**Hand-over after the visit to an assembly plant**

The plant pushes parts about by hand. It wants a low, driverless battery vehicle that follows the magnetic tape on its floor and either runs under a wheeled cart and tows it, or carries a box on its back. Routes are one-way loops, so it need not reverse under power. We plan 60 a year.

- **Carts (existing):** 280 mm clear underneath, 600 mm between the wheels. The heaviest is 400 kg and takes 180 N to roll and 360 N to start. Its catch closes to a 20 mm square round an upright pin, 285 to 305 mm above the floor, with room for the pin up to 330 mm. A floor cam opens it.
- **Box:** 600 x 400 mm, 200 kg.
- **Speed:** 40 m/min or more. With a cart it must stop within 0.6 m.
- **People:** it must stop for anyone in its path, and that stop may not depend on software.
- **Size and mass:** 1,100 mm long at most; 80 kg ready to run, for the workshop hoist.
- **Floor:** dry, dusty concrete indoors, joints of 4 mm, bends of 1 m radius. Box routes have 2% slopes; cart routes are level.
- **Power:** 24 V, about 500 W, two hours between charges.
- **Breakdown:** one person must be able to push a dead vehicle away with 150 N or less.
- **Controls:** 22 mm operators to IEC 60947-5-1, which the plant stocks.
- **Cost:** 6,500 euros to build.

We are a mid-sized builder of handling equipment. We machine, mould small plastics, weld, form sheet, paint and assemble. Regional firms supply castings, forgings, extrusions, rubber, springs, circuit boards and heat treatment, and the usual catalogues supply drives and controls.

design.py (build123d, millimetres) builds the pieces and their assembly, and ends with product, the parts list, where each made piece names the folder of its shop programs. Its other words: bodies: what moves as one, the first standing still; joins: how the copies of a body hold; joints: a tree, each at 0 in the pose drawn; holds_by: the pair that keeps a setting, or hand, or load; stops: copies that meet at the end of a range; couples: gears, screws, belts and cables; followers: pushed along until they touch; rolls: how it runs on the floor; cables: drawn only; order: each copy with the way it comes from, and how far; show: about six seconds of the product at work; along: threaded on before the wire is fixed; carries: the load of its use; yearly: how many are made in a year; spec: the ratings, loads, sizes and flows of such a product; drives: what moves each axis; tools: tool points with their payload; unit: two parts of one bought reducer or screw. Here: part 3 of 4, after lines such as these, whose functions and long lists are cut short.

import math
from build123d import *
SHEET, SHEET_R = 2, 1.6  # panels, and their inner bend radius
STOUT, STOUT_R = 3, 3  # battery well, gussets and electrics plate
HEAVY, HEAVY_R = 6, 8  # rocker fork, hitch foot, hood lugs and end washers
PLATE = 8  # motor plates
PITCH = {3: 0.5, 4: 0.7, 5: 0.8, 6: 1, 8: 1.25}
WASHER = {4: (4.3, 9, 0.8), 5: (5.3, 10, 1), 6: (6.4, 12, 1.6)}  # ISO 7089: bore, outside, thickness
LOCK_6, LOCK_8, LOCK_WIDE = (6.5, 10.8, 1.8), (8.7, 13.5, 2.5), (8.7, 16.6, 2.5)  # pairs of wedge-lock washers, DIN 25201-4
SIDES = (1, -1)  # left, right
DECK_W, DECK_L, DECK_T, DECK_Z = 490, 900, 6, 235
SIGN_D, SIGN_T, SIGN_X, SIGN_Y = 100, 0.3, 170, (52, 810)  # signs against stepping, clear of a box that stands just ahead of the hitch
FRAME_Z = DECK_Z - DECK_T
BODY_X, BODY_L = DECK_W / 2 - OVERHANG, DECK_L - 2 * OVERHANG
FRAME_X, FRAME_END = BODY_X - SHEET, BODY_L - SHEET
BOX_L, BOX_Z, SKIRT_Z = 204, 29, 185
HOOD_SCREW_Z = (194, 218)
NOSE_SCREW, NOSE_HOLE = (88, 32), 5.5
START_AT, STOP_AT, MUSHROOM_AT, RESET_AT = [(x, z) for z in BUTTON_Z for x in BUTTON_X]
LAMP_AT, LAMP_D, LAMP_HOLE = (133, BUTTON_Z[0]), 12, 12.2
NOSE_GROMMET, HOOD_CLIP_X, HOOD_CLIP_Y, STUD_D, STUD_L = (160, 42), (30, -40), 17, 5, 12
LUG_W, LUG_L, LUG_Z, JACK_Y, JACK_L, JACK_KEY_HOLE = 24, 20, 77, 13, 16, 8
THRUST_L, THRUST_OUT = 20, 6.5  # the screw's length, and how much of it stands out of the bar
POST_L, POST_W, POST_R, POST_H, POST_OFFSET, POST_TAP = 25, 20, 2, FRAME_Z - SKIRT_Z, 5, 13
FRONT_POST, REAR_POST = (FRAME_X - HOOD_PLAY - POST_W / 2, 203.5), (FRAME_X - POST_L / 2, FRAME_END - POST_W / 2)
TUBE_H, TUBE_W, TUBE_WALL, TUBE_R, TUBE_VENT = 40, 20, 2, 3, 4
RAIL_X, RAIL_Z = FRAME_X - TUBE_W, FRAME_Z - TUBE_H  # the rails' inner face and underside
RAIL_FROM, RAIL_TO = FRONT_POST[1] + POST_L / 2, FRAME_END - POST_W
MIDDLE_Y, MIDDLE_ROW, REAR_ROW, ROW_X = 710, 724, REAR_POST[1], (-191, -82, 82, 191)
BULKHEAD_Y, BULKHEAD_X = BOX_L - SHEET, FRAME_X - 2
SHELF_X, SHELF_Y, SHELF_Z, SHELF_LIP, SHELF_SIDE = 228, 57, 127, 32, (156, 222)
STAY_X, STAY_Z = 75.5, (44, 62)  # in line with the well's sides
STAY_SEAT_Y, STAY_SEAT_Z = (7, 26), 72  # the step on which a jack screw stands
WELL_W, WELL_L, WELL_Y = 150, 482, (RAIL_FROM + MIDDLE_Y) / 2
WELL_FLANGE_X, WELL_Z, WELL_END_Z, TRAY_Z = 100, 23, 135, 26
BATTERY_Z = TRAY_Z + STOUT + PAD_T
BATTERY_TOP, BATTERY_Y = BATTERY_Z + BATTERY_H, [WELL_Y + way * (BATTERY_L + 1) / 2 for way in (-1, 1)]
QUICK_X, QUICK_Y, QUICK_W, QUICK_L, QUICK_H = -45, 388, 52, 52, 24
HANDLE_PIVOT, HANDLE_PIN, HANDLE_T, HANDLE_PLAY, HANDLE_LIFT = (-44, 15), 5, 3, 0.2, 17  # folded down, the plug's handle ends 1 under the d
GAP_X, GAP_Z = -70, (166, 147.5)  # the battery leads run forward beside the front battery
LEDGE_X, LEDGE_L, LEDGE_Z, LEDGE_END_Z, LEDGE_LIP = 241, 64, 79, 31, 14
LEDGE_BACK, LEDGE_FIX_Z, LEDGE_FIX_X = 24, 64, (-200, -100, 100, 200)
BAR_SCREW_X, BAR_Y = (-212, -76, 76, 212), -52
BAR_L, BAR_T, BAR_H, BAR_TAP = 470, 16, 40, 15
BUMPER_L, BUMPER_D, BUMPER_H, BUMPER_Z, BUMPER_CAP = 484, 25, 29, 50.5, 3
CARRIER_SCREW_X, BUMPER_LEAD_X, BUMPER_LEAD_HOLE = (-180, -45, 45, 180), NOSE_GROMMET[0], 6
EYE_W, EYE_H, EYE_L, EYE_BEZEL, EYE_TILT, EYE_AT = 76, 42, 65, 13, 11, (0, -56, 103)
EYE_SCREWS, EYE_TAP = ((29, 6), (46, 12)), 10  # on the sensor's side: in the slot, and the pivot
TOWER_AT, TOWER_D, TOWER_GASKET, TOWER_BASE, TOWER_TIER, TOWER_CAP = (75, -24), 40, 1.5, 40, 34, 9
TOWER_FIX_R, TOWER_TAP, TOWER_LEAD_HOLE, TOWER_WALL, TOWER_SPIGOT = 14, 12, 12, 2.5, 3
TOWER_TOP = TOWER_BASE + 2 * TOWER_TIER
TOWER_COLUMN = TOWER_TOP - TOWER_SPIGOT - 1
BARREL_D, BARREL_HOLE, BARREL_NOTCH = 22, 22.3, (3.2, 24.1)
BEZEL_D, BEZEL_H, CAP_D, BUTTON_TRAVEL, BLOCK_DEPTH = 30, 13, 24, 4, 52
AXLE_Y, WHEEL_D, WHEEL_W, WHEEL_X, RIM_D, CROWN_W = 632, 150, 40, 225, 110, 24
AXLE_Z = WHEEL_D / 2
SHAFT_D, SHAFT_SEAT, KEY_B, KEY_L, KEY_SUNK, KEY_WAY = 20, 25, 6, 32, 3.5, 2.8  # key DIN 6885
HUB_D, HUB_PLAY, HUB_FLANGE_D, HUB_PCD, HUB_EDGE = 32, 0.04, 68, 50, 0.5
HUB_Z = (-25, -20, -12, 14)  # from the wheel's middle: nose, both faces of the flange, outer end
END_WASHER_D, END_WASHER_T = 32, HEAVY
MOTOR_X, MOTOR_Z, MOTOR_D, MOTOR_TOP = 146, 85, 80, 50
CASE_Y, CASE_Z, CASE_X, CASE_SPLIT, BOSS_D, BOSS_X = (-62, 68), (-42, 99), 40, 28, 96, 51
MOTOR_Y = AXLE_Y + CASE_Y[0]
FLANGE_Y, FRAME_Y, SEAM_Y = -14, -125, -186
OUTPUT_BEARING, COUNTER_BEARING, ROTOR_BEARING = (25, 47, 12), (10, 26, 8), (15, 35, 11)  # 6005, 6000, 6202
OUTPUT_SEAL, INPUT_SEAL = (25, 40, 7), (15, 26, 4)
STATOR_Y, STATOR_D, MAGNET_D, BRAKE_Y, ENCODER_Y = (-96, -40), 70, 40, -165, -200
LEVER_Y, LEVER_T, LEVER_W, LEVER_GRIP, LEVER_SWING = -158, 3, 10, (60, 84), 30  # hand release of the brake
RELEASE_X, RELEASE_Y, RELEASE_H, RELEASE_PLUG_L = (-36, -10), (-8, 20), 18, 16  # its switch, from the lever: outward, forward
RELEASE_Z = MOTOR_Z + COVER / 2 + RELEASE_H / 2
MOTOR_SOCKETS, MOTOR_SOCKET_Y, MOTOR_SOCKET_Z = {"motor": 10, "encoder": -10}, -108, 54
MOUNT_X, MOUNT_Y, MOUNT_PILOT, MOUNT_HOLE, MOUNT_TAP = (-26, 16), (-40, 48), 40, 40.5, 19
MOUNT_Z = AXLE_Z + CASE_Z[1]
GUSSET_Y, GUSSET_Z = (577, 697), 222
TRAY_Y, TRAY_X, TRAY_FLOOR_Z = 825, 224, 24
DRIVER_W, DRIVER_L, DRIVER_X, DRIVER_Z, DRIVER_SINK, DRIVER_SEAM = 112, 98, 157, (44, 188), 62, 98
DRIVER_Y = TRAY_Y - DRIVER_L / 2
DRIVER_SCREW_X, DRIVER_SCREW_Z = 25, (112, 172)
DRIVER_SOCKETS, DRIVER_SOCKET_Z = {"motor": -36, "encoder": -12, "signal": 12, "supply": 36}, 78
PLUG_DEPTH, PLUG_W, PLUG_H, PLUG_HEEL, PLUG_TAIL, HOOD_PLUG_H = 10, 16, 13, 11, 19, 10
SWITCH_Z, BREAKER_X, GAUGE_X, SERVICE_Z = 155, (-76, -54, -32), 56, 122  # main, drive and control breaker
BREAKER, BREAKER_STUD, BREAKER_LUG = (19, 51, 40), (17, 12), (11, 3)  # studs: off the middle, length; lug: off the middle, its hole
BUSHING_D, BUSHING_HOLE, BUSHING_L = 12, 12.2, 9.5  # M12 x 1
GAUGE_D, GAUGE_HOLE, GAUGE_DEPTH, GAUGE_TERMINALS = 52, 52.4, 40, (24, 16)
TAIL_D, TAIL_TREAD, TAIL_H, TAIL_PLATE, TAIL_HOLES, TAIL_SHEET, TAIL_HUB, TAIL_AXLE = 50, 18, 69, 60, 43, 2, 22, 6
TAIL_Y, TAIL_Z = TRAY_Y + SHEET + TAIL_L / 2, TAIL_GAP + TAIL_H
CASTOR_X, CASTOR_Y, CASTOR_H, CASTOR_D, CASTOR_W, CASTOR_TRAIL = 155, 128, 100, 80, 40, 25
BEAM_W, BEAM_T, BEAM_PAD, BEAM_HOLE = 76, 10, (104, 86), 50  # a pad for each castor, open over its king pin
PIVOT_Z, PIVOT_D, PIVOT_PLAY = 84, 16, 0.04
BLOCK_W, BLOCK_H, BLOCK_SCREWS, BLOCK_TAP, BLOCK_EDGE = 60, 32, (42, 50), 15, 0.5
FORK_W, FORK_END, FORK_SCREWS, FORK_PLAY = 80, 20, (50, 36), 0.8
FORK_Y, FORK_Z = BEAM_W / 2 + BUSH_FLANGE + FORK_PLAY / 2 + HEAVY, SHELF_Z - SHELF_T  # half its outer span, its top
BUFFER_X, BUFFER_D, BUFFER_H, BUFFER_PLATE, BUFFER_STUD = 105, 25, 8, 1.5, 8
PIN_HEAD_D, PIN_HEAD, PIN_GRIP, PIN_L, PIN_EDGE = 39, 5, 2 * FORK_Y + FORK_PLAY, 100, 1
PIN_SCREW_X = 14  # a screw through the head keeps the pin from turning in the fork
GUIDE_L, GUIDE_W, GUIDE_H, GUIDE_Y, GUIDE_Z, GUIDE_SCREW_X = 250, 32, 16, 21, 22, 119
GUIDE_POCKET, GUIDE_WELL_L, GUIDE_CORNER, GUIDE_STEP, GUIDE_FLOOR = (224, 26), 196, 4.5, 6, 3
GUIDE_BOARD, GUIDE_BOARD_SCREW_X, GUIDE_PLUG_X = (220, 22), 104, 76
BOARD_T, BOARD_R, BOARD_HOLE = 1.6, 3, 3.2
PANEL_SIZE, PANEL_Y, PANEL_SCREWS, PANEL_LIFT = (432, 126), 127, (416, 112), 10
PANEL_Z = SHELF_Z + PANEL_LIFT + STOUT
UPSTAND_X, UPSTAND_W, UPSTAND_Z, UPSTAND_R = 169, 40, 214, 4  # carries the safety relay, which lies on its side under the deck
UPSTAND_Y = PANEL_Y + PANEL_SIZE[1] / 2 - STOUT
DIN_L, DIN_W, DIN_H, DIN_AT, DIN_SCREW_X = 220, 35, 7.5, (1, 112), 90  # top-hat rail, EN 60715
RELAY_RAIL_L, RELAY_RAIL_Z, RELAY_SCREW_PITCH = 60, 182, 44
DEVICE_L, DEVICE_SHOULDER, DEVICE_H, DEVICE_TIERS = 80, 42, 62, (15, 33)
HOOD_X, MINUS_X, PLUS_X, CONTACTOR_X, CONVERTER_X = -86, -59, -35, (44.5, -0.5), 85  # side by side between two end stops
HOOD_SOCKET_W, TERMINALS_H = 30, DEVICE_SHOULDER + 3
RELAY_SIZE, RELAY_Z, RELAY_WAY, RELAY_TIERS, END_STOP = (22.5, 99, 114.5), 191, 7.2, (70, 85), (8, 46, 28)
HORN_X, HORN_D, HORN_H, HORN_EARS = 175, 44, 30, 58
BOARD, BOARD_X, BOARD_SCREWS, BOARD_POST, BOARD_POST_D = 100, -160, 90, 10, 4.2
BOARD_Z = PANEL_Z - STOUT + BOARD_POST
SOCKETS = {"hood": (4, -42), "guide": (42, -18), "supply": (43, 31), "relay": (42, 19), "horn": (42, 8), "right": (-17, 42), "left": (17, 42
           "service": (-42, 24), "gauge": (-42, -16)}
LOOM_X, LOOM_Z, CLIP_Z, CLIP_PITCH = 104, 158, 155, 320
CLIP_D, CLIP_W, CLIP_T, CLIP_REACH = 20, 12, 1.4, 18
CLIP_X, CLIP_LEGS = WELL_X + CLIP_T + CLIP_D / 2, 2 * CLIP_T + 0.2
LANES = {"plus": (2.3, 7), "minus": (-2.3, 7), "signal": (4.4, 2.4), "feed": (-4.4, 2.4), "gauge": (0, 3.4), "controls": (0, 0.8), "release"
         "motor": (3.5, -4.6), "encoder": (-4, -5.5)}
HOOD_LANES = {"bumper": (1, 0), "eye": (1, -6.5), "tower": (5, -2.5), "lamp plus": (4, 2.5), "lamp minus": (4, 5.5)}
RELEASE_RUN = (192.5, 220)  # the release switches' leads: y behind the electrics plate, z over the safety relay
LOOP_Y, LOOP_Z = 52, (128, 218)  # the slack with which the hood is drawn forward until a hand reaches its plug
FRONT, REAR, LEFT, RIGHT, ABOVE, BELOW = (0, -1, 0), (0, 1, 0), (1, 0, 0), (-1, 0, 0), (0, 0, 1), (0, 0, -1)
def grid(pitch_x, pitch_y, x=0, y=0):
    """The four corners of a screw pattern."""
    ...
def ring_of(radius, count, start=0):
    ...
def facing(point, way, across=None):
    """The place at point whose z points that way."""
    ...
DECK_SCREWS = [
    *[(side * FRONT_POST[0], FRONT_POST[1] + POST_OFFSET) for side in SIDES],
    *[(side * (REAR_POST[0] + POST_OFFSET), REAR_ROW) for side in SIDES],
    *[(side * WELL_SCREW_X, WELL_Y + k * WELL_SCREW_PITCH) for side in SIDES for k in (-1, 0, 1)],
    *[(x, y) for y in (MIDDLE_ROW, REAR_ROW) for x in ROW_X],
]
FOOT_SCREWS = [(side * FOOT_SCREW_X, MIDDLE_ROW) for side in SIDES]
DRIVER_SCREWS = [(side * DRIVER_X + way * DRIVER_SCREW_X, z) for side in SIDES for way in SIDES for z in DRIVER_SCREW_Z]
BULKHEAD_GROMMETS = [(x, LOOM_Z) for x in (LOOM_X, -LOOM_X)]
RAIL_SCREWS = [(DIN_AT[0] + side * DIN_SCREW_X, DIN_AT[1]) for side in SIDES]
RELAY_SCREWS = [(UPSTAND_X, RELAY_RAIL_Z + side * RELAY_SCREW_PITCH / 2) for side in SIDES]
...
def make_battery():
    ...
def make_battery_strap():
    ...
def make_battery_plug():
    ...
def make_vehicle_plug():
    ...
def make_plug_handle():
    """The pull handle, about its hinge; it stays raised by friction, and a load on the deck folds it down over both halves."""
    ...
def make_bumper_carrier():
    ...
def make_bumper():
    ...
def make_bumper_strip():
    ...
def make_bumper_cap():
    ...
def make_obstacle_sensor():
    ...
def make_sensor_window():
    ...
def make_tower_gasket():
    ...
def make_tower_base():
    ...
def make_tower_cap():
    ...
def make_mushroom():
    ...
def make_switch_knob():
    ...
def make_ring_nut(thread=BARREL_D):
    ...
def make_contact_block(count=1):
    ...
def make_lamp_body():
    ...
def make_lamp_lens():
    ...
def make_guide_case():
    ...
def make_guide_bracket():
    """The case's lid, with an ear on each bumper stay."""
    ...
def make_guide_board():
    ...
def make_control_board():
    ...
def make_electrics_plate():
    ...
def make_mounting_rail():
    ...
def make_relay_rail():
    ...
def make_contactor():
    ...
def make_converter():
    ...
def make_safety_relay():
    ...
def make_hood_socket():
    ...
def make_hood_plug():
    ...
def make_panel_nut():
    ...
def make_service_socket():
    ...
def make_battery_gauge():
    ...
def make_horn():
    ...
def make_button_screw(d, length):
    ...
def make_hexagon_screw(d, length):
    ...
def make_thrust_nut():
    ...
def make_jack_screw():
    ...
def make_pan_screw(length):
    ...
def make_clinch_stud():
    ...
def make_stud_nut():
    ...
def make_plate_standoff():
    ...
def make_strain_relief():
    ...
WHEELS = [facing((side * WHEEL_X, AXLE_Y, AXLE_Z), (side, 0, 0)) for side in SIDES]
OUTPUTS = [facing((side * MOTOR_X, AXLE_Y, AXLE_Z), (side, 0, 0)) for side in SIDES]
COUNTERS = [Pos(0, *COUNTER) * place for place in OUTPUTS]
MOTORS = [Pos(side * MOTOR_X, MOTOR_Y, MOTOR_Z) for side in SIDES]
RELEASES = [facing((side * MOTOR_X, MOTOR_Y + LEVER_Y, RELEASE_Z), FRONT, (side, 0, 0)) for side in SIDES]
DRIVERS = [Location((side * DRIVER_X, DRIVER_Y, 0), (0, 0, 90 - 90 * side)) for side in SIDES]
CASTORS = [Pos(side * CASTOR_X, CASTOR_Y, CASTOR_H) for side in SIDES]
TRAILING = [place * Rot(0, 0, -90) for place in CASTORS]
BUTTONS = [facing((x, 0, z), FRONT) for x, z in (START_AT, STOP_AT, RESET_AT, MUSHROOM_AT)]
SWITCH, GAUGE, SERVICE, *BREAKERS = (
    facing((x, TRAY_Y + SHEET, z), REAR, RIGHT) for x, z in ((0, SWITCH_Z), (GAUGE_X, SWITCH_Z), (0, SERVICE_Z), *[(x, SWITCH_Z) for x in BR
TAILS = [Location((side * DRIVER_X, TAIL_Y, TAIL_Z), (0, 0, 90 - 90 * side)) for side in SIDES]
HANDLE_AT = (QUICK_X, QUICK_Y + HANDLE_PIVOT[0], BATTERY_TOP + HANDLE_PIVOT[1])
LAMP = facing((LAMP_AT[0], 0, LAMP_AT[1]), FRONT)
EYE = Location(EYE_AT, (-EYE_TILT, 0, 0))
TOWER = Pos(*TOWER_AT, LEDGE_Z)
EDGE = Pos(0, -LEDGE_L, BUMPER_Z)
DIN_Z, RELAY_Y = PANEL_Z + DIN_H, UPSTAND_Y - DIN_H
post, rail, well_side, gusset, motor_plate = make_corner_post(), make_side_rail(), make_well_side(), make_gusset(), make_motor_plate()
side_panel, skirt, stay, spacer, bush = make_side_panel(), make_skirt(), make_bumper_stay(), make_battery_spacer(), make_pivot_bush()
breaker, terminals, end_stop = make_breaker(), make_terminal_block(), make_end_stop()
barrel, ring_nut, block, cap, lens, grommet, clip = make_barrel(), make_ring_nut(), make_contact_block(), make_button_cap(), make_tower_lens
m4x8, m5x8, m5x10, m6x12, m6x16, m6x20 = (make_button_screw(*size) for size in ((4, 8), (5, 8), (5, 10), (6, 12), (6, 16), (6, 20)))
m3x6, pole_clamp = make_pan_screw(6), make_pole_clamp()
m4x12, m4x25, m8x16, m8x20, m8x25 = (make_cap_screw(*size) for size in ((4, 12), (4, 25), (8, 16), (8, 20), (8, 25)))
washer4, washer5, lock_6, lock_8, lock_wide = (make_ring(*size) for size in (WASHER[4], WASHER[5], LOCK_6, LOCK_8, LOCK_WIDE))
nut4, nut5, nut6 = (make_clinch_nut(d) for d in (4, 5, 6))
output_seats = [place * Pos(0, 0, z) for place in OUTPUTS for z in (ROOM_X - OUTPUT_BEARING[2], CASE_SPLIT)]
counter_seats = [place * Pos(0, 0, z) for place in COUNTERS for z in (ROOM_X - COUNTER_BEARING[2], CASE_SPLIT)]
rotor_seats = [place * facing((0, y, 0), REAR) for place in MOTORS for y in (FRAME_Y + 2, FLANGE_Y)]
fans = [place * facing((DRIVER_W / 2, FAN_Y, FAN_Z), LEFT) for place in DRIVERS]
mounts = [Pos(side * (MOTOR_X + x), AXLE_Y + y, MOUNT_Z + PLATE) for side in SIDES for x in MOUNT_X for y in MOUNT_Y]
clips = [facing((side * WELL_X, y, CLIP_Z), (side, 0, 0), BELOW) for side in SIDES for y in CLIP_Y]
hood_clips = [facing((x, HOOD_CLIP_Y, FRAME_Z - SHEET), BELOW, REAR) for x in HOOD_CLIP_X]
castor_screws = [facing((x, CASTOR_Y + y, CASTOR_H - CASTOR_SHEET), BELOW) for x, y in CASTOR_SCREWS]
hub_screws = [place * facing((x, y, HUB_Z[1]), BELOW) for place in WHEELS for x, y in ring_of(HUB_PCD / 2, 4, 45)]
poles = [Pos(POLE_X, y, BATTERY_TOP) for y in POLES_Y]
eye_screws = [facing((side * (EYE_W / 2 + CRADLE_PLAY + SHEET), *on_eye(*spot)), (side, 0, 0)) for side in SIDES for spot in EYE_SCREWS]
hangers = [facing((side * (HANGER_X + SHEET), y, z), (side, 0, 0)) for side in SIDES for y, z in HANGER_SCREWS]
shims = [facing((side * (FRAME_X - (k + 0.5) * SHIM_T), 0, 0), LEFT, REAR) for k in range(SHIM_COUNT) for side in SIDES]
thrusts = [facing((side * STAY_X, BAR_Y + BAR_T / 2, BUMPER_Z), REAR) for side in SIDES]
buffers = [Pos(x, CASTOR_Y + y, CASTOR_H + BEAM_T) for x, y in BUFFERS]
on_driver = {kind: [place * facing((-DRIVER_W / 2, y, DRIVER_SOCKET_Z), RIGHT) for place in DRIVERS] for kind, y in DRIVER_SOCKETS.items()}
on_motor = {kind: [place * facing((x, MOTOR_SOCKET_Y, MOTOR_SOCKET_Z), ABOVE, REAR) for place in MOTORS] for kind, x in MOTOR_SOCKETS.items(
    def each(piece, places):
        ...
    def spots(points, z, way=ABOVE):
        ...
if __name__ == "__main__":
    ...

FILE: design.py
    def lifted(places, by):
        return [place * Pos(0, 0, by) for place in places]

    assembly = Compound(children=[
        *[Location((side * FRONT_POST[0], FRONT_POST[1], FRAME_Z), (0, 0, 90)) * post for side in SIDES],  # Corner post
        *[Location((side * REAR_POST[0], REAR_POST[1], FRAME_Z), (0, 0, 90 - 90 * side)) * post for side in SIDES],  # Corner post
        *[Location((side * (RAIL_X + TUBE_W / 2), (RAIL_FROM + RAIL_TO) / 2, FRAME_Z - TUBE_H / 2), (0, 0, 90)) * rail for side in SIDES],  # Side rail
        Location((0, RAIL_FROM - TUBE_W / 2, FRAME_Z - TUBE_H / 2)) * make_front_member(),  # Front member-1
        Location((0, MIDDLE_Y, FRAME_Z)) * make_middle_member(),  # Middle member-1
        facing((0, FRAME_END, FRAME_Z), FRONT, RIGHT) * make_rear_member(),  # Rear member-1
        *[Location((0, WELL_Y, 0), (0, 0, 90 - 90 * side)) * well_side for side in SIDES],  # Well side
        Location((0, WELL_Y, 0)) * make_battery_tray(),  # Battery tray-1
        *[facing((0, y, 0), (0, -side, 0), (side, 0, 0)) * gusset for side in SIDES for y in GUSSET_Y],  # Gusset
        *[facing((0, 0, MOUNT_Z + PLATE / 2), (0, 0, side), (side, 0, 0)) * motor_plate for side in SIDES],  # Motor plate
        facing((0, BOX_L, 0), FRONT) * make_bulkhead(),  # Bulkhead-1
        Location() * make_shelf(),  # Shelf-1
        *[facing((side * STAY_X, 0, 0), LEFT, REAR) * stay for side in SIDES],  # Bumper stay
        Location((0, TRAY_Y, 0)) * make_driver_tray(),  # Driver tray-1
        *each(make_tail_bracket(), TAILS),  # Tail bracket
        *[facing((side * (BODY_X - SHEET / 2), 0, 0), LEFT, REAR) * skirt for side in SIDES],  # Skirt
        *each(nut6, spots(TAIL_SCREWS, TAIL_Z + SHEET)),  # Tail nut
        *each(nut6, spots(DECK_SCREWS[4:10], FRAME_Z - STOUT, BELOW)),  # Well nut
        *[place * facing((CLIP_REACH, 0, -STOUT), BELOW) * nut5 for place in clips],  # Clip nut
        *each(clip, clips + hood_clips),  # Cable clip
        *[place * Pos(CLIP_REACH, 0, CLIP_LEGS) * m5x8 for place in clips],  # Clip screw
        *[facing((x, BOX_L, z), REAR) * grommet for x, z in BULKHEAD_GROMMETS],  # Grommet
        facing((NOSE_GROMMET[0], SHEET, NOSE_GROMMET[1]), REAR) * grommet,  # Grommet-3
        *each(make_strain_relief(), [facing((GAP_X, BULKHEAD_Y, z), FRONT) for z in GAP_Z]),  # Strain relief
        Location((0, WELL_Y, TRAY_Z + STOUT), (0, 0, 90)) * make_battery_pad(),  # Battery pad-1
        *[Location((side * WELL_W / 2, WELL_Y, BATTERY_Z), (0, 0, 90 * side)) * spacer for side in SIDES],  # Battery spacer

        Location((0, CASTOR_Y, PIVOT_Z)) * make_rocker_fork(),  # Rocker fork-1
        *each(m6x12, spots(grid(*FORK_SCREWS, 0, CASTOR_Y), SHELF_Z)),  # Fork screw
        facing((0, CASTOR_Y - FORK_Y, PIVOT_Z), REAR) * make_pivot_pin(),  # Pivot pin-1
        facing((PIN_SCREW_X, CASTOR_Y - FORK_Y - PIN_HEAD, PIVOT_Z), FRONT) * make_button_screw(4, 10),  # Pin screw-1
        facing((0, CASTOR_Y - FORK_Y + PIN_GRIP, PIVOT_Z), REAR) * make_circlip(),  # Circlip-1
        Location((0, CASTOR_Y, PIVOT_Z)) * make_pivot_block(),  # Pivot block-1
        *[facing((0, CASTOR_Y + way * BEAM_W / 2, PIVOT_Z), (0, way, 0)) * bush for way in (-1, 1)],  # Pivot bush
        Location((0, CASTOR_Y, CASTOR_H)) * make_rocker_beam(),  # Rocker beam-1
        *each(m6x20, spots(grid(*BLOCK_SCREWS, 0, CASTOR_Y), CASTOR_H + BEAM_T)),  # Block screw
        *each(make_buffer_plate(), buffers),  # Buffer plate
        *each(make_buffer_rubber(), buffers),  # Buffer rubber
        *each(make_castor_plate(), CASTORS),  # Castor plate
        *each(make_castor_fork(), TRAILING),  # Castor fork
        *each(make_castor_wheel(), TRAILING),  # Castor wheel
        *each(lock_8, castor_screws),  # Castor washer
        *each(m8x16, lifted(castor_screws, LOCK_8[2])),  # Castor screw
        *each(make_tail_fork(), [place * Rot(0, 0, 90) for place in TAILS]),  # Tail fork
        *each(make_tail_wheel(), [place * Rot(0, 0, 90) for place in TAILS]),  # Tail wheel
        *each(make_ring(*WASHER[6]), spots(TAIL_SCREWS, TAIL_Z - TAIL_SHEET, BELOW)),  # Tail washer
        *each(m6x12, spots(TAIL_SCREWS, TAIL_Z - TAIL_SHEET - WASHER[6][2], BELOW)),  # Tail screw

        Location((MOTOR_X, AXLE_Y, AXLE_Z)) * make_left_gear_case(),  # Left gear case-1
        Location((MOTOR_X, AXLE_Y, AXLE_Z)) * make_left_gear_cover(),  # Left gear cover-1
        Location((-MOTOR_X, AXLE_Y, AXLE_Z)) * make_right_gear_case(),  # Right gear case-1
        Location((-MOTOR_X, AXLE_Y, AXLE_Z)) * make_right_gear_cover(),  # Right gear cover-1
        *each(make_output_shaft(), OUTPUTS),  # Output shaft
        *each(make_inner_ring(*OUTPUT_BEARING), output_seats),  # Output bearing inner ring
        *each(make_outer_ring(*OUTPUT_BEARING), output_seats),  # Output bearing outer ring
        *each(make_shaft_seal(*OUTPUT_SEAL), [place * facing((0, 0, BOSS_X - 1), BELOW) for place in OUTPUTS]),  # Output seal
        *each(make_countershaft(), COUNTERS),  # Countershaft
        *each(make_inner_ring(*COUNTER_BEARING), counter_seats),  # Counter bearing inner ring
        *each(make_outer_ring(*COUNTER_BEARING), counter_seats),  # Counter bearing outer ring
        *each(make_shaft_seal(*INPUT_SEAL), [place * facing((0, 0, 0), REAR) for place in MOTORS]),  # Input seal
        *each(make_motor_flange(), MOTORS),  # Motor flange
        *each(make_motor_frame(), MOTORS),  # Motor frame
        *each(make_stator(), MOTORS),  # Stator
        *each(make_rotor(), MOTORS),  # Rotor
        *each(make_inner_ring(*ROTOR_BEARING), rotor_seats),  # Rotor bearing inner ring
        *each(make_outer_ring(*ROTOR_BEARING), rotor_seats),  # Rotor bearing outer ring
        *each(make_brake(), MOTORS),  # Brake
        *each(make_brake_lever(), MOTORS),  # Brake lever
        *each(make_ring(ROTOR_BEARING[0], 60, 6), [place * facing((0, FRAME_Y - 4.2, 0), FRONT) for place in MOTORS]),  # Brake disc
        *each(make_encoder(), MOTORS),  # Encoder
        *each(make_ring(ROTOR_BEARING[0], 38, 2), [place * facing((0, BRAKE_Y - 16, 0), FRONT) for place in MOTORS]),  # Encoder disc
        *each(make_brake_cover(), MOTORS),  # Brake cover
        *each(make_end_cover(), MOTORS),  # End cover

        *each(make_release_switch(), RELEASES),  # Release switch
        *each(make_release_plunger(), RELEASES),  # Release plunger
        *each(make_release_plug(), [place * Pos(sum(RELEASE_X) / 2, 0, RELEASE_Y[1]) for place in RELEASES]),  # Release plug
        *each(lock_wide, mounts),  # Mount washer
        *each(m8x25, lifted(mounts, LOCK_WIDE[2])),  # Mount screw
        *each(make_wheel_key(), [place * facing((SHAFT_D / 2 - KEY_SUNK, 0, KEY_AT), LEFT) for place in OUTPUTS]),  # Wheel key
        *each(make_wheel_hub(), WHEELS),  # Wheel hub
        *each(make_wheel_centre(), WHEELS),  # Wheel centre
        *each(make_tyre(), WHEELS),  # Tyre
        *each(lock_6, hub_screws),  # Hub washer
        *each(m6x20, lifted(hub_screws, LOCK_6[2])),  # Hub screw
        *each(make_end_washer(), lifted(WHEELS, HUB_Z[-1])),  # End washer
        *each(lock_wide, lifted(WHEELS, HUB_Z[-1] + END_WASHER_T)),  # Lock washer
        *each(m8x20, lifted(WHEELS, HUB_Z[-1] + END_WASHER_T + LOCK_WIDE[2])),  # End screw

        *each(make_driver_case(), DRIVERS),  # Driver case
        *each(make_driver_sink(), DRIVERS),  # Driver heat sink
        *each(make_driver_fan(), fans),  # Driver fan
        *each(make_fan_guard(), fans),  # Fan guard
        *[facing((x, TRAY_Y + SHEET, z), REAR) * m5x10 for x, z in DRIVER_SCREWS],  # Driver screw
        *each(make_supply_plug(), on_driver["supply"]),  # Supply plug
        *each(make_signal_plug(), on_driver["signal"]),  # Signal plug
        *each(make_motor_plug(), on_motor["motor"] + on_driver["motor"]),  # Motor plug
        *each(make_encoder_plug(), on_motor["encoder"] + on_driver["encoder"]),  # Encoder plug
        SWITCH * barrel,  # Main switch barrel-1
        SWITCH * make_switch_knob(),  # Main switch knob-1
        SWITCH * ring_nut,  # Main switch nut-1
        SWITCH * block,  # Main switch contacts-1
        BREAKERS[0] * breaker,  # Main breaker-1
        BREAKERS[1] * breaker,  # Drive breaker-1
        BREAKERS[2] * breaker,  # Control breaker-1
        SERVICE * make_service_socket(),  # Service socket-1
        *each(make_panel_nut(), [*BREAKERS, SERVICE]),  # Panel nut
        GAUGE * make_battery_gauge(),  # Battery gauge-1
        GAUGE * make_ring_nut(GAUGE_D),  # Gauge nut-1

        *each(make_plate_standoff(), spots(grid(*PANEL_SCREWS, 0, PANEL_Y), SHELF_Z)),  # Plate standoff
        Location((0, 0, PANEL_Z)) * make_electrics_plate(),  # Electrics plate-1
        *each(m4x8, spots(grid(*PANEL_SCREWS, 0, PANEL_Y), PANEL_Z)),  # Plate screw
        *each(nut4, spots(RAIL_SCREWS + HORN_SCREWS, PANEL_Z - STOUT, BELOW)),  # Plate nut
        *[facing((x, UPSTAND_Y + STOUT, z), REAR) * nut4 for x, z in RELAY_SCREWS],  # Plate nut
        Location((*DIN_AT, PANEL_Z)) * make_mounting_rail(),  # Mounting rail-1
        facing((UPSTAND_X, UPSTAND_Y, RELAY_RAIL_Z), FRONT, ABOVE) * make_relay_rail(),  # Relay rail-1
        *each(m4x8, spots(RAIL_SCREWS, PANEL_Z + 1)),  # Rail screw
        *[facing((x, UPSTAND_Y - 1, z), FRONT) * m4x8 for x, z in RELAY_SCREWS],  # Rail screw
        Location((HOOD_X, DIN_AT[1], DIN_Z)) * make_hood_socket(),  # Hood socket-1
        Location((HOOD_X, DIN_AT[1], DIN_Z + TERMINALS_H)) * make_hood_plug(),  # Hood plug-1
        Location((PLUS_X, DIN_AT[1], DIN_Z)) * terminals,  # Plus terminals-1
        Location((MINUS_X, DIN_AT[1], DIN_Z)) * terminals,  # Minus terminals-1
        *each(make_contactor(), spots([(x, DIN_AT[1]) for x in CONTACTOR_X], DIN_Z)),  # Contactor
        Location((CONVERTER_X, DIN_AT[1], DIN_Z)) * make_converter(),  # Converter-1
        facing((UPSTAND_X, RELAY_Y, RELAY_Z), FRONT, ABOVE) * make_safety_relay(),  # Safety relay-1
        facing((UPSTAND_X, RELAY_Y, RELAY_Z - (RELAY_SIZE[0] + END_STOP[0]) / 2), FRONT, ABOVE) * end_stop,  # End stop-1
        *each(end_stop, spots([(DIN_AT[0] + side * (DIN_L - END_STOP[0]) / 2, DIN_AT[1]) for side in SIDES], DIN_Z)),  # End stop
        Location((HORN_X, PANEL_Y, PANEL_Z)) * make_horn(),  # Horn-1
        *each(m4x8, spots(HORN_SCREWS, PANEL_Z + 2)),  # Horn screw
        *each(make_ring(3, BOARD_POST_D, BOARD_POST), spots(grid(BOARD_SCREWS, BOARD_SCREWS, BOARD_X, PANEL_Y), PANEL_Z - STOUT)),  # Board post
        Location((BOARD_X, PANEL_Y, BOARD_Z)) * make_control_board(),  # Control board-1
        *each(m3x6, spots(grid(BOARD_SCREWS, BOARD_SCREWS, BOARD_X, PANEL_Y), BOARD_Z + BOARD_T)),  # Board screw

        Location() * make_front_panel(),  # Front panel-1
        *[facing((side * (BODY_X - SHEET / 2), 0, 0), LEFT, REAR) * side_panel for side in SIDES],  # Side panel
        *each(make_hood_lug(), spots([(x, 0) for x, _ in JACKS], LUG_Z)),  # Hood lug
        *each(make_jack_screw(), spots(JACKS, STAY_SEAT_Z + JACK_L)),  # Jack screw
        *each(make_hood_shim(), shims),  # Hood shim
        facing((0, BODY_L, 0), FRONT) * make_rear_panel(),  # Rear panel-1
        *[facing((side * BODY_X, FRONT_POST[1] - POST_OFFSET, z), (side, 0, 0)) * m6x12 for side in SIDES for z in HOOD_SCREW_Z],  # Hood screw
        *[facing((side * (REAR_POST[0] - POST_OFFSET), BODY_L, z), REAR) * m6x12 for side in SIDES for z in HOOD_SCREW_Z],  # Hood screw
        facing((*NOSE_SCREW, FRAME_Z - SHEET), BELOW) * nut4,  # Nose nut-1
        *each(make_clinch_stud(), [place * Pos(CLIP_REACH, 0, -SHEET) for place in hood_clips]),  # Clip stud
        *each(make_stud_nut(), [place * Pos(CLIP_REACH, 0, CLIP_LEGS) for place in hood_clips]),  # Stud nut
        *each(barrel, [BUTTONS[0], BUTTONS[2]]),  # Button barrel
        BUTTONS[0] * cap,  # Start button-1
        BUTTONS[2] * cap,  # Reset button-1
        *each(ring_nut, [BUTTONS[0], BUTTONS[2]]),  # Button nut
        *each(block, [BUTTONS[0], BUTTONS[2]]),  # Button contacts
        BUTTONS[1] * barrel,  # Stop barrel-1
        BUTTONS[1] * cap,  # Stop button-1
        BUTTONS[1] * ring_nut,  # Stop nut-1
        BUTTONS[1] * block,  # Stop contacts-1
        BUTTONS[3] * barrel,  # Emergency stop barrel-1
        BUTTONS[3] * make_mushroom(),  # Emergency stop head-1
        BUTTONS[3] * ring_nut,  # Emergency stop nut-1
        BUTTONS[3] * make_contact_block(2),  # Emergency stop contacts-1
        LAMP * make_lamp_body(),  # Lamp body-1
        LAMP * make_lamp_lens(),  # Lamp lens-1
        LAMP * make_ring_nut(LAMP_D),  # Lamp nut-1

        Location() * make_ledge(),  # Ledge-1
        *[facing((x, -SHEET, LEDGE_FIX_Z), FRONT) * nut5 for x in LEDGE_FIX_X],  # Ledge nut
        *[facing((x, SHEET, LEDGE_FIX_Z), REAR) * m5x8 for x in LEDGE_FIX_X],  # Ledge screw
        Location((0, BAR_Y, LEDGE_Z - SHEET)) * make_bumper_bar(),  # Bumper bar-1
        *each(m6x12, spots([(x, BAR_Y) for x in BAR_SCREW_X], LEDGE_Z)),  # Bar screw
        *each(make_thrust_nut(), thrusts),  # Thrust nut
        *each(make_hexagon_screw(8, THRUST_L), lifted(thrusts, THRUST_OUT)),  # Thrust screw
        EDGE * make_bumper_carrier(),  # Bumper carrier-1
        EDGE * make_bumper(),  # Bumper-1
        EDGE * make_bumper_strip(),  # Bumper strip-1
        *each(make_bumper_cap(), [EDGE * facing((side * (BUMPER_L / 2 - BUMPER_CAP), 0, 0), (side, 0, 0), REAR) for side in SIDES]),  # Bumper cap
        *[facing((x, BAR_Y + BAR_T / 2, BUMPER_Z), REAR) * m4x25 for x in CARRIER_SCREW_X],  # Carrier screw
        Location((0, 0, LEDGE_Z)) * make_sensor_bracket(),  # Sensor bracket-1
        *each(nut4, spots(CRADLE_SCREWS, LEDGE_Z - SHEET, BELOW)),  # Bracket nut
        *each(m4x8, spots(CRADLE_SCREWS, LEDGE_Z + SHEET)),  # Bracket screw
        EYE * make_obstacle_sensor(),  # Obstacle sensor-1
        EYE * make_sensor_window(),  # Sensor window-1
        *each(washer4, eye_screws),  # Sensor washer
        *each(make_hexagon_screw(4, 12), lifted(eye_screws, WASHER[4][2])),  # Sensor screw
        TOWER * make_tower_gasket(),  # Tower gasket-1
        TOWER * make_tower_base(),  # Tower base-1
        TOWER * Pos(0, 0, TOWER_BASE) * lens,  # Amber lens-1
        TOWER * Pos(0, 0, TOWER_BASE + TOWER_TIER) * lens,  # Red lens-1
        TOWER * Pos(0, 0, TOWER_TOP) * make_tower_cap(),  # Tower cap-1
        TOWER * Pos(0, 0, TOWER_TOP + TOWER_CAP - 3) * make_pan_screw(20),  # Tower cap screw-1
        *each(make_pan_screw(12), [TOWER * spot for spot in spots(ring_of(TOWER_FIX_R, 3), -SHEET, BELOW)]),  # Tower screw
        Location() * make_guide_bracket(),  # Guide bracket-1
        *each(washer5, hangers),  # Hanger washer
        *each(m5x10, lifted(hangers, WASHER[5][2])),  # Hanger screw
        Location((0, GUIDE_Y, GUIDE_Z)) * make_guide_case(),  # Guide case-1
        Location((0, GUIDE_Y, GUIDE_Z + GUIDE_STEP)) * make_guide_board(),  # Guide board-1
        *each(m3x6, spots([(side * GUIDE_BOARD_SCREW_X, GUIDE_Y) for side in SIDES], GUIDE_Z + GUIDE_STEP + BOARD_T)),  # Guide board screw
        *each(m4x12, spots([(side * GUIDE_SCREW_X, GUIDE_Y) for side in SIDES], GUIDE_Z + GUIDE_H + SHEET)),  # Guide screw

        Location((0, 0, FRAME_Z)) * make_deck(),  # Deck-1
        *each(m6x16, spots(DECK_SCREWS, DECK_Z)),  # Deck screw
        *each(make_step_sign(), spots([(side * SIGN_X, y) for y in SIGN_Y for side in SIDES], DECK_Z)),  # Step sign
        Location((*NOSE_SCREW, DECK_Z)) * washer4,  # Nose washer-1
        Location((*NOSE_SCREW, DECK_Z + WASHER[4][2])) * m4x12,  # Nose screw-1
        Location((0, MIDDLE_ROW, DECK_Z)) * make_hitch_foot(),  # Hitch foot-1
        Location((0, MIDDLE_ROW, DECK_Z)) * make_hitch_post(),  # Hitch post-1
        *each(lock_wide, spots(FOOT_SCREWS, DECK_Z + HEAVY)),  # Hitch washer
        *each(m8x25, spots(FOOT_SCREWS, DECK_Z + HEAVY + LOCK_WIDE[2])),  # Hitch screw
        *each(make_battery(), spots([(0, y) for y in BATTERY_Y], BATTERY_Z)),  # Battery
        *each(make_battery_strap(), spots([(0, y) for y in BATTERY_Y], BATTERY_TOP)),  # Battery strap
        *each(pole_clamp, poles[:-1]),  # Pole clamp
        poles[-1] * pole_clamp,  # Fused pole clamp-1
        Location((QUICK_X, QUICK_Y, BATTERY_TOP)) * make_battery_plug(),  # Battery plug-1
        Location((QUICK_X, QUICK_Y, BATTERY_TOP)) * make_vehicle_plug(),  # Vehicle plug-1
        Location(HANDLE_AT, (HANDLE_LIFT, 0, 0)) * make_plug_handle(),  # Plug handle-1
    ])


WHITE, CREAM, GREY, BLACK = "#f1f2e8 paint", "#d9d6c0 plastic", "#73797a paint", "black plastic"
STEEL, STRONG_STEEL, BENDING_ALLOY, ALLOY = "mild steel S235", "structural steel S355", "aluminium 5052-H32", "aluminium 6061-T6"
GEARMOTOR = "brushless gear motor 24 V 200 W 3000 rpm with hypoid gearbox 30:1, spring brake 1 N m with latching hand release and its two-contact switch, and encoder"
DRIVER = "brushless motor driver 24 V 10 A, 20 A peak, with inrush limiter, brake output, 21 V under-voltage cut-out and 80 mm fan"
CASTOR = "heavy-duty swivel castor, top plate 100 x 85, 80 x 40 polyurethane on aluminium with ball bearings, 200 kg"
TAIL_CASTOR = "fixed castor, rubber 50 x 18, plate 60 x 60, 40 kg"
BUFFER = "rubber buffer 25 x 8 on a steel plate, stud M6 x 8"
WHEEL = "drive wheel 150 x 40, rubber tyre on a cast centre, bore 32, 200 kg"
BATTERY = "sealed lead-acid battery 12 V 36 Ah, 238 x 129 x 175, with carrying strap"
QUICK_PLUG = "two-pole battery connector 80 A with folding pull handle"
SAFETY_EDGE = "pressure-sensitive safety edge 25 x 29 with carrier rail, 24 V"
OBSTACLE_SENSOR = "infrared obstacle sensor 24 V 2 W, 3 m range, two zone sets chosen by two inputs, two warning outputs and a self-testing two-channel stop output"
TOWER_LIGHT = "tower light 40 mm, two LED tiers, 24 V 2 W"
BUTTON = "guarded push button 22 mm, bezel 30 x 13, momentary, 1 NO, 24 V"
STOP_BUTTON = "guarded push button 22 mm, bezel 30 x 13, momentary, 1 NC, 24 V"
EMERGENCY_STOP = "emergency stop switch 22 mm, bezel 30 x 13, 40 mm mushroom, turn to release, 2 NC"
MAIN_SWITCH = "selector switch 22 mm, two positions, 1 NO, 10 A"
PILOT_LAMP = "panel indicator lamp 12 mm, LED, 24 V DC, amber"
BATTERY_GAUGE = "battery discharge gauge 24 V 1 W, 52 mm, ten bars, with cut-out contact and potential-free warning contact"


def made(name, material, finish, **more):
    return {name: {"folder": name.lower().replace(" ", "_"), "material": material, "finish": finish, **more}}


def bought(unit, material, finish, grams, **more):
    return {"bought": unit, "material": material, "finish": finish, "grams": grams, **more}


def standard(size, finish, *names):
    return {name: {"bought": size, "finish": finish} for name in names}


def thread(d, start, way, length, male=False, pitch=None):
    return {"male": male, "d": d, "pitch": pitch or PITCH[d], "from": list(start), "to": [a + length * b for a, b in zip(start, way)]}


def mount_threads(side):
    return [thread(8, (side * x, y, CASE_Z[1]), BELOW, MOUNT_TAP) for x in MOUNT_X for y in MOUNT_Y]


BARREL_THREAD, NUT_THREAD = [thread(BARREL_D, (0, 0, -1), BELOW, 13, True, 1.5)], [thread(BARREL_D, (0, 0, -SHEET), BELOW, 5, pitch=1.5)]
BUSHING_THREAD = [thread(BUSHING_D, (0, 0, -SHEET), ABOVE, BUSHING_L, True, 1)]


def copies(name, last, first=1):
    return [f"{name}-{k}" for k in range(first, last + 1)]


def of(k, *names, count=1):
    """The copies of these pieces on the left (k = 1) or on the right (k = 2)."""
    return [copy for name in names for copy in copies(name, k * count, (k - 1) * count + 1)]


HANDS = ((1, "left", 1), (2, "right", -1))
POLE_CLAMPS = [*copies("Pole clamp", 3), "Fused pole clamp-1"]
RAIL_DEVICES = ["End stop-3", "Hood socket-1", "Minus terminals-1", "Plus terminals-1", "Contactor-2", "Contactor-1", "Converter-1", "End stop-2"]


def driver_plugs(k):
    return of(k, "Supply plug", "Signal plug") + of(k + 2, "Motor plug", "Encoder plug")


def gearmotor(k, hand):
    rings = [f"{shaft} bearing {ring} ring" for shaft in ("Output", "Counter", "Rotor") for ring in ("inner", "outer")]
    return [f"{hand.title()} gear case-1", f"{hand.title()} gear cover-1", *of(k, *rings, count=2),
            *of(k, "Output shaft", "Output seal", "Countershaft", "Input seal", "Motor flange", "Motor frame", "Stator", "Rotor"),
            *of(k, "Brake", "Brake lever", "Brake disc", "Encoder", "Encoder disc", "Brake cover", "End cover", "Release switch", "Release plunger")]


def put(what, way=None, travel=30):
    step = {"put": [what] if isinstance(what, str) else what}
    return {**step, "from": way, "travel": travel} if way else step


def lead(d, finish, *corners):
    """A cable on the frame through these corners, each rounded to 3.5 diameters."""
    points = [Vector(corner) for corner in corners]
    ways = [(b - a).normalized() for a, b in zip(points, points[1:])]
    through = [(points[0], ways[0])]
    for corner, before, after in zip(points[1:], ways, ways[1:]):
        back = 3.5 * d * math.tan(math.radians(before.get_angle(after)) / 2)
        through += [(corner - before * back, before), (corner + after * back, after)] if back > 0.5 else [(corner, after)]
    through.append((points[-1], ways[-1]))
    return {"d": d, "finish": finish, "through": [["frame", list(point), list(way)] for point, way in through]}


def terminal(x, end, tier=0, reach=20):
    """A wire entry at the front (-1) or rear (1) of a device on the rail, and the first corner outside it."""
    y, z = DIN_AT[1] + end * (DEVICE_L / 2 - 1), DIN_Z + DEVICE_TIERS[tier]
    return [(x, y, z), (x, y + end * reach, z)]


def jumper(d, finish, end, reach, start, stop):
    return lead(d, finish, *terminal(start[0], end, start[1], reach), *terminal(stop[0], end, stop[1], reach)[::-1])


def relay_entry(tier, way, reach, start=None):
    """A wire entry at the safety relay's inner end and the corner outside it; with a start, the corner before that too."""
    x, y, z = UPSTAND_X - RELAY_SIZE[1] / 2 + 1, RELAY_Y - RELAY_TIERS[tier], RELAY_Z + way * RELAY_WAY
    return [(x, y, z), (x - reach, y, z), *([(x - reach, start, z)] if start else [])]


def stud(k, way, reach):
    """The upper (1) or lower (-1) stud of a breaker, and a point ahead of it."""
    x, y, z = BREAKER_X[k], TRAY_Y - BREAKER[2] - BREAKER_STUD[1], SWITCH_Z + way * BREAKER_STUD[0]
    return [(x, y, z), (x, y - reach, z)]


def switch_terminal(way, reach=14):
    x, y = way * 14, TRAY_Y + SHEET + 2 - BLOCK_DEPTH
    return [(x, y, SWITCH_Z), (x, y - reach, SWITCH_Z)]


def gauge_tab(across, up, reach=16):
    x, y, z = GAUGE_X + across * GAUGE_TERMINALS[0] / 2, TRAY_Y + SHEET - GAUGE_DEPTH - 8, SWITCH_Z + up * GAUGE_TERMINALS[1] / 2
    return [(x, y, z), (x, y - reach, z)]


def socket(name, rise):
    """The corner above a socket of the control board, and the socket."""
    x, y = BOARD_X + SOCKETS[name][0], PANEL_Y + SOCKETS[name][1]
    return [(x, y, rise), (x, y, BOARD_Z + BOARD_T + 2)]


def along_well(side, lane, start=None, end=CLIP_Y[1] + 30):
    """From the box through the bulkhead's grommet and both clips; without a start, through the rear clip only."""
    x, z = LANES[lane][0] * (1 if start else side), CLIP_Z + LANES[lane][1]
    front = [(side * (LOOM_X + x), start, z), (side * (LOOM_X + x), BOX_L + 20, z), (side * (CLIP_X + x), CLIP_Y[0] - 25, z)] if start else [(side * (CLIP_X + x), MOTOR_Y - 20, z)]
    return [*front, (side * (CLIP_X + x), end, z)]


def under_flange(lane, start=HOOD_CLIP_X[0] + 28):
    """Across the hood, through the clips under its flange."""
    y, z = HOOD_CLIP_Y + HOOD_LANES[lane][0], FRAME_Z - SHEET - CLIP_T - CLIP_D / 2 + HOOD_LANES[lane][1]
    return [(start, y, z), (HOOD_CLIP_X[1] - 18, y, z)]


def beside_battery(back, z, end):
    """From the vehicle's plug down into the well, and forward through a strain relief."""
    return [(GAP_X, QUICK_Y - back, BATTERY_TOP), (GAP_X, QUICK_Y - back, z), (GAP_X, end, z)]


def to_driver(side, lane, kind, start=None, shift=0):
    """Along the well, and down into a plug of the driver; a lead that goes further runs higher."""
    x, y = side * (DRIVER_X - DRIVER_W / 2 - PLUG_H / 2 + shift), DRIVER_Y + side * DRIVER_SOCKETS[kind]
    z = CLIP_Z - 8 + (y - DRIVER_Y) / 3
    return [*along_well(side, lane, start), (x, MIDDLE_Y - 5, z), (x, y, z), (x, y, DRIVER_SOCKET_Z + PLUG_TAIL)]


def motor_plug(side, kind):
    x, y, z = side * MOTOR_X + MOTOR_SOCKETS[kind], MOTOR_Y + MOTOR_SOCKET_Y + PLUG_TAIL, MOTOR_Z + MOTOR_SOCKET_Z + PLUG_H / 2
    return [(x, y, z), (x, y + 20, z)]


def release_lead(side, tier, riser, *across):
    """From a release switch forward through clip and grommet, across behind the electrics plate, up, and round into the safety relay's outer end."""
    x, y = side * (MOTOR_X + sum(RELEASE_X) / 2), MOTOR_Y + LEVER_Y - RELEASE_Y[1] - RELEASE_PLUG_L
    end, entry_y, entry_z = UPSTAND_X + RELAY_SIZE[1] / 2 - 1, RELAY_Y - RELAY_TIERS[tier], RELAY_Z + RELAY_WAY
    run = [*along_well(side, "release", RELEASE_RUN[0], CLIP_Y[0] + 20)[::-1], *across]
    return lead(3, YELLOW, (x, y, RELEASE_Z), (x, y - 15, RELEASE_Z), *run, (riser, RELEASE_RUN[0], run[-1][2]), (riser, *RELEASE_RUN), (riser, entry_y, RELEASE_RUN[1]),
                (end + 14, entry_y, RELEASE_RUN[1]), (end + 14, entry_y, entry_z), (end, entry_y, entry_z))


def hood_lead(d, finish, slot, *corners):
    """Goes on from its last corner to the hood's plug; there the leads lie side by side and hang in one loop."""
    x, (_, y, z), (low, high) = HOOD_X + slot, corners[-1], LOOP_Z
    return lead(d, finish, *corners, (x, y, z), (x, y, low), (x, LOOP_Y, low), (x, LOOP_Y, high), (x, DIN_AT[1], high), (x, DIN_AT[1], DIN_Z + TERMINALS_H + HOOD_PLUG_H))


def button_wires():
    """Two from each button and four from the emergency stop."""
    ends = sorted([(z, x + way * 14, BLUE) for x, z in (START_AT, STOP_AT, RESET_AT) for way in SIDES]
                  + [(MUSHROOM_AT[1] + lift, MUSHROOM_AT[0] + way * 14, YELLOW) for way in SIDES for lift in (-5, 5)], key=lambda end: (end[0], -end[1]))
    columns = sorted({x for _, x, _ in ends}, reverse=True)
    return [hood_lead(THIN, finish, (k + 1) * THIN - HOOD_SOCKET_W / 2, (x, BLOCK_DEPTH - 2, z), (x, BLOCK_DEPTH + 4 + out, z),
                      (columns[0] + 10 + out, BLOCK_DEPTH + 4 + out, z), (columns[0] + 10 + out, 30 + out, z))
            for k, (z, x, finish) in enumerate(ends) for out in [columns.index(x) * THIN]]


RED, DARK, SHEATH, BLUE, YELLOW = "#b3203a plastic", "black rubber", "grey plastic", "blue plastic", "yellow plastic"
THIN = 1.4  # 0.25 mm2
LEAD_Z, PLUG_BACK, NOSE_Y = BATTERY_TOP + QUICK_H / 2, QUICK_Y + QUICK_L, 40

product = {
    "name": "Low-profile tape-guided vehicle",
    "yearly": 60,
    "pieces": {
        **made("Deck", BENDING_ALLOY, WHITE),
        **{name: entry for piece in (
            "Front panel", "Side panel", "Rear panel", "Ledge", "Sensor bracket", "Hitch foot", "Hitch post", "Corner post", "Side rail", "Front member",
            "Middle member", "Rear member", "Well side", "Battery tray", "Gusset", "Motor plate", "Shelf", "Driver tray", "Skirt", "Bumper stay", "Tail bracket", "Hood lug",
        ) for name, entry in made(piece, STEEL, WHITE).items()},
        **made("Bulkhead", STRONG_STEEL, WHITE),
        **made("Hood shim", STEEL, "zinc steel"),
        **made("Rocker fork", STEEL, "zinc steel"),
        **made("Rocker beam", STRONG_STEEL, "zinc steel"),
        **made("Pivot block", ALLOY, "aluminium"),
        **made("Pivot pin", "steel C45", "blackened steel"),
        **made("Wheel hub", "steel C45", "blackened steel"),
        **made("End washer", STRONG_STEEL, "blackened steel"),
        **made("Bumper bar", ALLOY, "aluminium"),
        **made("Battery pad", "rubber EPDM", "black rubber"),
        **made("Battery spacer", "rubber EPDM", "black rubber"),
        **made("Guide case", ALLOY, "black anodised aluminium"),
        **made("Guide bracket", BENDING_ALLOY, "aluminium"),
        **made("Electrics plate", BENDING_ALLOY, "aluminium"),
        **made("Guide board", "FR4", "green"),
        **made("Control board", "FR4", "green"),

        "Left gear case": bought(GEARMOTOR, "aluminium", "#55595a paint", 1450, threads=mount_threads(1)),
        "Right gear case": bought(GEARMOTOR, "aluminium", "#55595a paint", 1450, threads=mount_threads(-1)),
        "Left gear cover": bought(GEARMOTOR, "aluminium", "#55595a paint", 650),
        "Right gear cover": bought(GEARMOTOR, "aluminium", "#55595a paint", 650),
        "Output shaft": bought(GEARMOTOR, "steel", "bright steel", 720, threads=[thread(8, (0, 0, SHAFT_END), BELOW, 20)]),
        "Countershaft": bought(GEARMOTOR, "steel", "bright steel", 210),
        "Output bearing inner ring": bought(GEARMOTOR, "steel", "bright steel", 28),
        "Output bearing outer ring": bought(GEARMOTOR, "steel", "bright steel", 52),
        "Counter bearing inner ring": bought(GEARMOTOR, "steel", "bright steel", 6),
        "Counter bearing outer ring": bought(GEARMOTOR, "steel", "bright steel", 13),
        "Rotor bearing inner ring": bought(GEARMOTOR, "steel", "bright steel", 15),
        "Rotor bearing outer ring": bought(GEARMOTOR, "steel", "bright steel", 30),
        "Output seal": bought(GEARMOTOR, "rubber NBR", "black rubber", 7),
        "Input seal": bought(GEARMOTOR, "rubber NBR", "black rubber", 2),
        "Motor flange": bought(GEARMOTOR, "aluminium", GREY, 160),
        "Motor frame": bought(GEARMOTOR, "aluminium", GREY, 480),
        "Stator": bought(GEARMOTOR, "steel", "copper", 1350),
        "Rotor": bought(GEARMOTOR, "steel", "bright steel", 800),
        "Brake": bought(GEARMOTOR, "steel", "zinc steel", 950),
        "Brake lever": bought(GEARMOTOR, "steel", "zinc steel", 45),
        "Brake disc": bought(GEARMOTOR, "steel", "blackened steel", 60),
        "Encoder": bought(GEARMOTOR, "aluminium", BLACK, 110),
        "Encoder disc": bought(GEARMOTOR, "steel", "bright steel", 15),
        "Brake cover": bought(GEARMOTOR, "aluminium", CREAM, 150),
        "End cover": bought(GEARMOTOR, "aluminium", CREAM, 390),
        "Release switch": bought(GEARMOTOR, "PBT", BLACK, 20),
        "Release plunger": bought(GEARMOTOR, "steel", "bright steel", 2),
        "Wheel centre": bought(WHEEL, "cast iron", "#1f5a30 paint", 1150, threads=[thread(6, (x, y, HUB_Z[2]), ABOVE, 15) for x, y in ring_of(HUB_PCD / 2, 4, 45)]),
        "Tyre": bought(WHEEL, "rubber", "black rubber", 330),
        "Wheel key": bought("parallel key DIN6885 A 6 x 6 x 32, steel C45", "steel C45", "bright steel", 8.7),
        **{name: bought("pair of wedge-lock washers M8, wide, 8.7 x 16.6 x 2.5", "zinc steel", "zinc steel", 2.8) for name in ("Lock washer", "Mount washer", "Hitch washer")},
        "Castor washer": bought("pair of wedge-lock washers M8, 8.7 x 13.5 x 2.5", "zinc steel", "zinc steel", 1.5),
        "Hub washer": bought("pair of wedge-lock washers M6, 6.5 x 10.8 x 1.8", "zinc steel", "zinc steel", 0.7),
        "Castor plate": bought(CASTOR, "zinc steel", "zinc steel", 340),
        "Castor fork": bought(CASTOR, "zinc steel", "zinc steel", 395),
        "Castor wheel": bought(CASTOR, "rubber", "grey", 270),
        "Tail fork": bought(TAIL_CASTOR, "zinc steel", "zinc steel", 101),
        "Tail wheel": bought(TAIL_CASTOR, "rubber", "black rubber", 36),

        "Buffer plate": bought(BUFFER, "zinc steel", "zinc steel", 7.5, threads=[thread(6, (0, 0, 0), BELOW, BUFFER_STUD, True)]),
        "Buffer rubber": bought(BUFFER, "rubber", "black rubber", 3.8),
        "Pivot bush": bought("flanged sintered bush 16 x 22 x 16, flange 28 x 3", "sintered bronze", "bronze", 23.6),
        "Circlip": bought("shaft circlip DIN 471 16 x 1, groove 15.2 x 1.1", "spring steel", "blackened spring steel", 0.8),

        "Driver case": bought(DRIVER, "steel", "#c9c6b2 paint", 950, threads=[
            thread(5, (way * DRIVER_SCREW_X, end * DRIVER_L / 2, z), (0, -end, 0), 11) for way in SIDES for end in SIDES for z in DRIVER_SCREW_Z]),
        "Driver heat sink": bought(DRIVER, "aluminium", "#3a3532 paint", 300),
        "Driver fan": bought(DRIVER, "PBT", BLACK, 70),
        "Fan guard": bought(DRIVER, "steel", "chrome", 15),
        "Supply plug": bought("coded angled cable plug, 2 poles, 25 A", "PA6", BLACK, 12),
        "Motor plug": bought("coded angled cable plug, 5 poles, 25 A", "PA6", BLACK, 12),
        "Signal plug": bought("coded angled cable plug, 6 poles, 2 A", "PA6", "grey plastic", 10),
        "Release plug": bought("coded cable plug, 4 poles, 2 A", "PA6", "yellow plastic", 8),
        "Encoder plug": bought("coded angled cable plug, 8 poles, 1 A", "PA6", "grey plastic", 10),
        "Battery": bought(BATTERY, "PP", "#1c1c1c plastic", 11000),
        "Battery strap": bought(BATTERY, "PP", BLACK, 12, flexible=True),  # a load on the deck presses it down
        "Pole clamp": bought("battery pole clamp with insulating boot, 100 A", "brass", BLACK, 60),
        "Fused pole clamp": bought("battery pole clamp with terminal fuse 58 V 60 A and insulating boot", "brass", BLACK, 85),
        "Battery plug": bought(QUICK_PLUG, "PA6", BLACK, 100),
        "Vehicle plug": bought(QUICK_PLUG, "PA6", BLACK, 110),
        "Plug handle": bought(QUICK_PLUG, "PA6", BLACK, 30),
        "Mounting rail": bought(f"top-hat rail 35 x 7.5 x {DIN_L}, EN 60715", "zinc steel", "zinc steel", 75),
        "Relay rail": bought(f"top-hat rail 35 x 7.5 x {RELAY_RAIL_L}, EN 60715", "zinc steel", "zinc steel", 20),
        "End stop": bought("end stop for a top-hat rail, 8 wide, rail clip", "PA6", "grey plastic", 9),
        **{f"{name} breaker": bought(f"panel circuit breaker 48 V DC {amps} A, one pole, toggle in an M12 bushing", "PA6", BLACK, 65, threads=BUSHING_THREAD)
           for name, amps in (("Main", 50), ("Drive", 32), ("Control", 4))},
        "Service socket": bought("panel socket M12, 6 poles, 2 A", "brass", "nickel", 14, threads=BUSHING_THREAD),
        "Panel nut": bought("panel nut M12 x 1, 14 across flats, 2.5 high", "brass", "nickel", 1.2, threads=[thread(BUSHING_D, (0, 0, 0), ABOVE, 2.5, pitch=1)]),
        "Battery gauge": bought(BATTERY_GAUGE, "ABS", BLACK, 95, threads=[thread(GAUGE_D, (0, 0, -1), BELOW, 20, True, 1.5)]),
        "Gauge nut": bought(BATTERY_GAUGE, "PA6", BLACK, 3, threads=[thread(GAUGE_D, (0, 0, -SHEET), BELOW, 5, pitch=1.5)]),
        "Hood socket": bought("keyed socket, 26 poles, 2 A, with terminals, rail clip", "PA6", "green plastic", 75),
        "Hood plug": bought("keyed cable plug, 26 poles, 2 A", "PA6", BLACK, 14),
        "Plus terminals": bought("distribution terminal block 76 A, rail clip", "PA6", "red plastic", 60),
        "Minus terminals": bought("distribution terminal block 76 A, rail clip", "PA6", BLUE, 60),
        "Contactor": bought("DC contactor 50 A with mirror contact, coil 24 V 3 W, rail clip", "PA6", "dark grey plastic", 280),
        "Converter": bought("isolated DC converter 18-36 V to 24 V 30 W, rail clip", "PC", "grey plastic", 130),
        "Safety relay": bought("safety relay 24 V, 22.5 x 99 x 114.5, inputs for stop switch, edge and two brake releases with monitored reset, "
                               "sensor input with self-restart, feedback input, two outputs, two signal contacts, rail clip", "PA6", "yellow plastic", 190),
        "Horn": bought("electronic horn 24 V 1 W", "ABS", BLACK, 40),

        "Bumper carrier": bought(SAFETY_EDGE, "aluminium", "aluminium", 220, threads=[thread(4, (x, 4, 0), FRONT, 10) for x in CARRIER_SCREW_X]),
        "Bumper": bought(SAFETY_EDGE, "rubber EPDM", "#585b59 rubber", 210),
        "Bumper strip": bought(SAFETY_EDGE, "rubber EPDM", "yellow rubber", 40),
        "Bumper cap": bought(SAFETY_EDGE, "rubber EPDM", "#585b59 rubber", 3),
        "Obstacle sensor": bought(OBSTACLE_SENSOR, "ABS", "#56524a plastic", 170, threads=[
            thread(4, (side * EYE_W / 2, y, z), (-side, 0, 0), EYE_TAP) for side in SIDES for y, z in EYE_SCREWS]),
        "Sensor window": bought(OBSTACLE_SENSOR, "acrylic", "#2b2724 plastic", 40),
        "Tower gasket": bought(TOWER_LIGHT, "rubber NBR", "black rubber", 3),
        "Tower base": bought(TOWER_LIGHT, "ABS", "#e3e2d3 plastic", 70, threads=[
            thread(3, (0, 0, TOWER_COLUMN), BELOW, TOWER_TAP), *[thread(3, (x, y, TOWER_GASKET), ABOVE, TOWER_TAP) for x, y in ring_of(TOWER_FIX_R, 3)]]),
        "Amber lens": bought(TOWER_LIGHT, "PC", "#e08a00 plastic", 12),
        "Red lens": bought(TOWER_LIGHT, "PC", "#d0202c plastic", 12),
        "Tower cap": bought(TOWER_LIGHT, "ABS", "#e3e2d3 plastic", 9),
        "Button barrel": bought(BUTTON, "PA6", BLACK, 12, threads=BARREL_THREAD),
        "Start button": bought(BUTTON, "PC", "#1f8a35 plastic", 2.5),
        "Reset button": bought(BUTTON, "PC", "#e2ab18 plastic", 2.5),
        "Button nut": bought(BUTTON, "PA6", "grey plastic", 3, threads=NUT_THREAD),
        "Button contacts": bought(BUTTON, "PA6", "grey plastic", 19),
        "Stop barrel": bought(STOP_BUTTON, "PA6", BLACK, 12, threads=BARREL_THREAD),
        "Stop button": bought(STOP_BUTTON, "PC", "#d0303a plastic", 2.5),
        "Stop nut": bought(STOP_BUTTON, "PA6", "grey plastic", 3, threads=NUT_THREAD),
        "Stop contacts": bought(STOP_BUTTON, "PA6", "grey plastic", 19),
        "Emergency stop barrel": bought(EMERGENCY_STOP, "PA6", BLACK, 14, threads=BARREL_THREAD),
        "Emergency stop head": bought(EMERGENCY_STOP, "PA6", "#d0303a plastic", 14),
        "Emergency stop nut": bought(EMERGENCY_STOP, "PA6", "grey plastic", 3, threads=NUT_THREAD),
        "Emergency stop contacts": bought(EMERGENCY_STOP, "PA6", "grey plastic", 28),
        "Main switch barrel": bought(MAIN_SWITCH, "PA6", BLACK, 12, threads=BARREL_THREAD),
        "Main switch knob": bought(MAIN_SWITCH, "PA6", BLACK, 6),
        "Main switch nut": bought(MAIN_SWITCH, "PA6", "grey plastic", 3, threads=NUT_THREAD),
        "Main switch contacts": bought(MAIN_SWITCH, "PA6", "grey plastic", 19),
        "Lamp body": bought(PILOT_LAMP, "PA6", BLACK, 5, threads=[thread(LAMP_D, (0, 0, -1), BELOW, 13, True, 1)]),
        "Lamp lens": bought(PILOT_LAMP, "PC", "#f08010 plastic", 1),
        "Lamp nut": bought(PILOT_LAMP, "PA6", "grey plastic", 1, threads=[thread(LAMP_D, (0, 0, -SHEET), BELOW, 5, pitch=1)]),
        "Grommet": bought("rubber grommet for a 20 mm hole, 20 x 15, 2 mm panel", "rubber", "black rubber", 2, flexible=True),
        "Strain relief": bought("strain relief bushing, hole 11.1 x 10, round cord 6", "PA6", BLACK, 1.2),
        "Cable clip": bought("nylon P-clip 20 mm, 12 wide, M5, black", "PA6", BLACK, 1.9),
        "Step sign": bought("adhesive sign that forbids stepping, round, 100 x 0.3", "PC", "red plastic", 2.8),
        "Plate standoff": bought("male-female hexagon standoff M4 x 10 + 8, 7 across flats, brass", "brass", "brass", 3.6, threads=[
            thread(4, (0, 0, 0), BELOW, 8, True), thread(4, (0, 0, PANEL_LIFT), BELOW, 8)]),
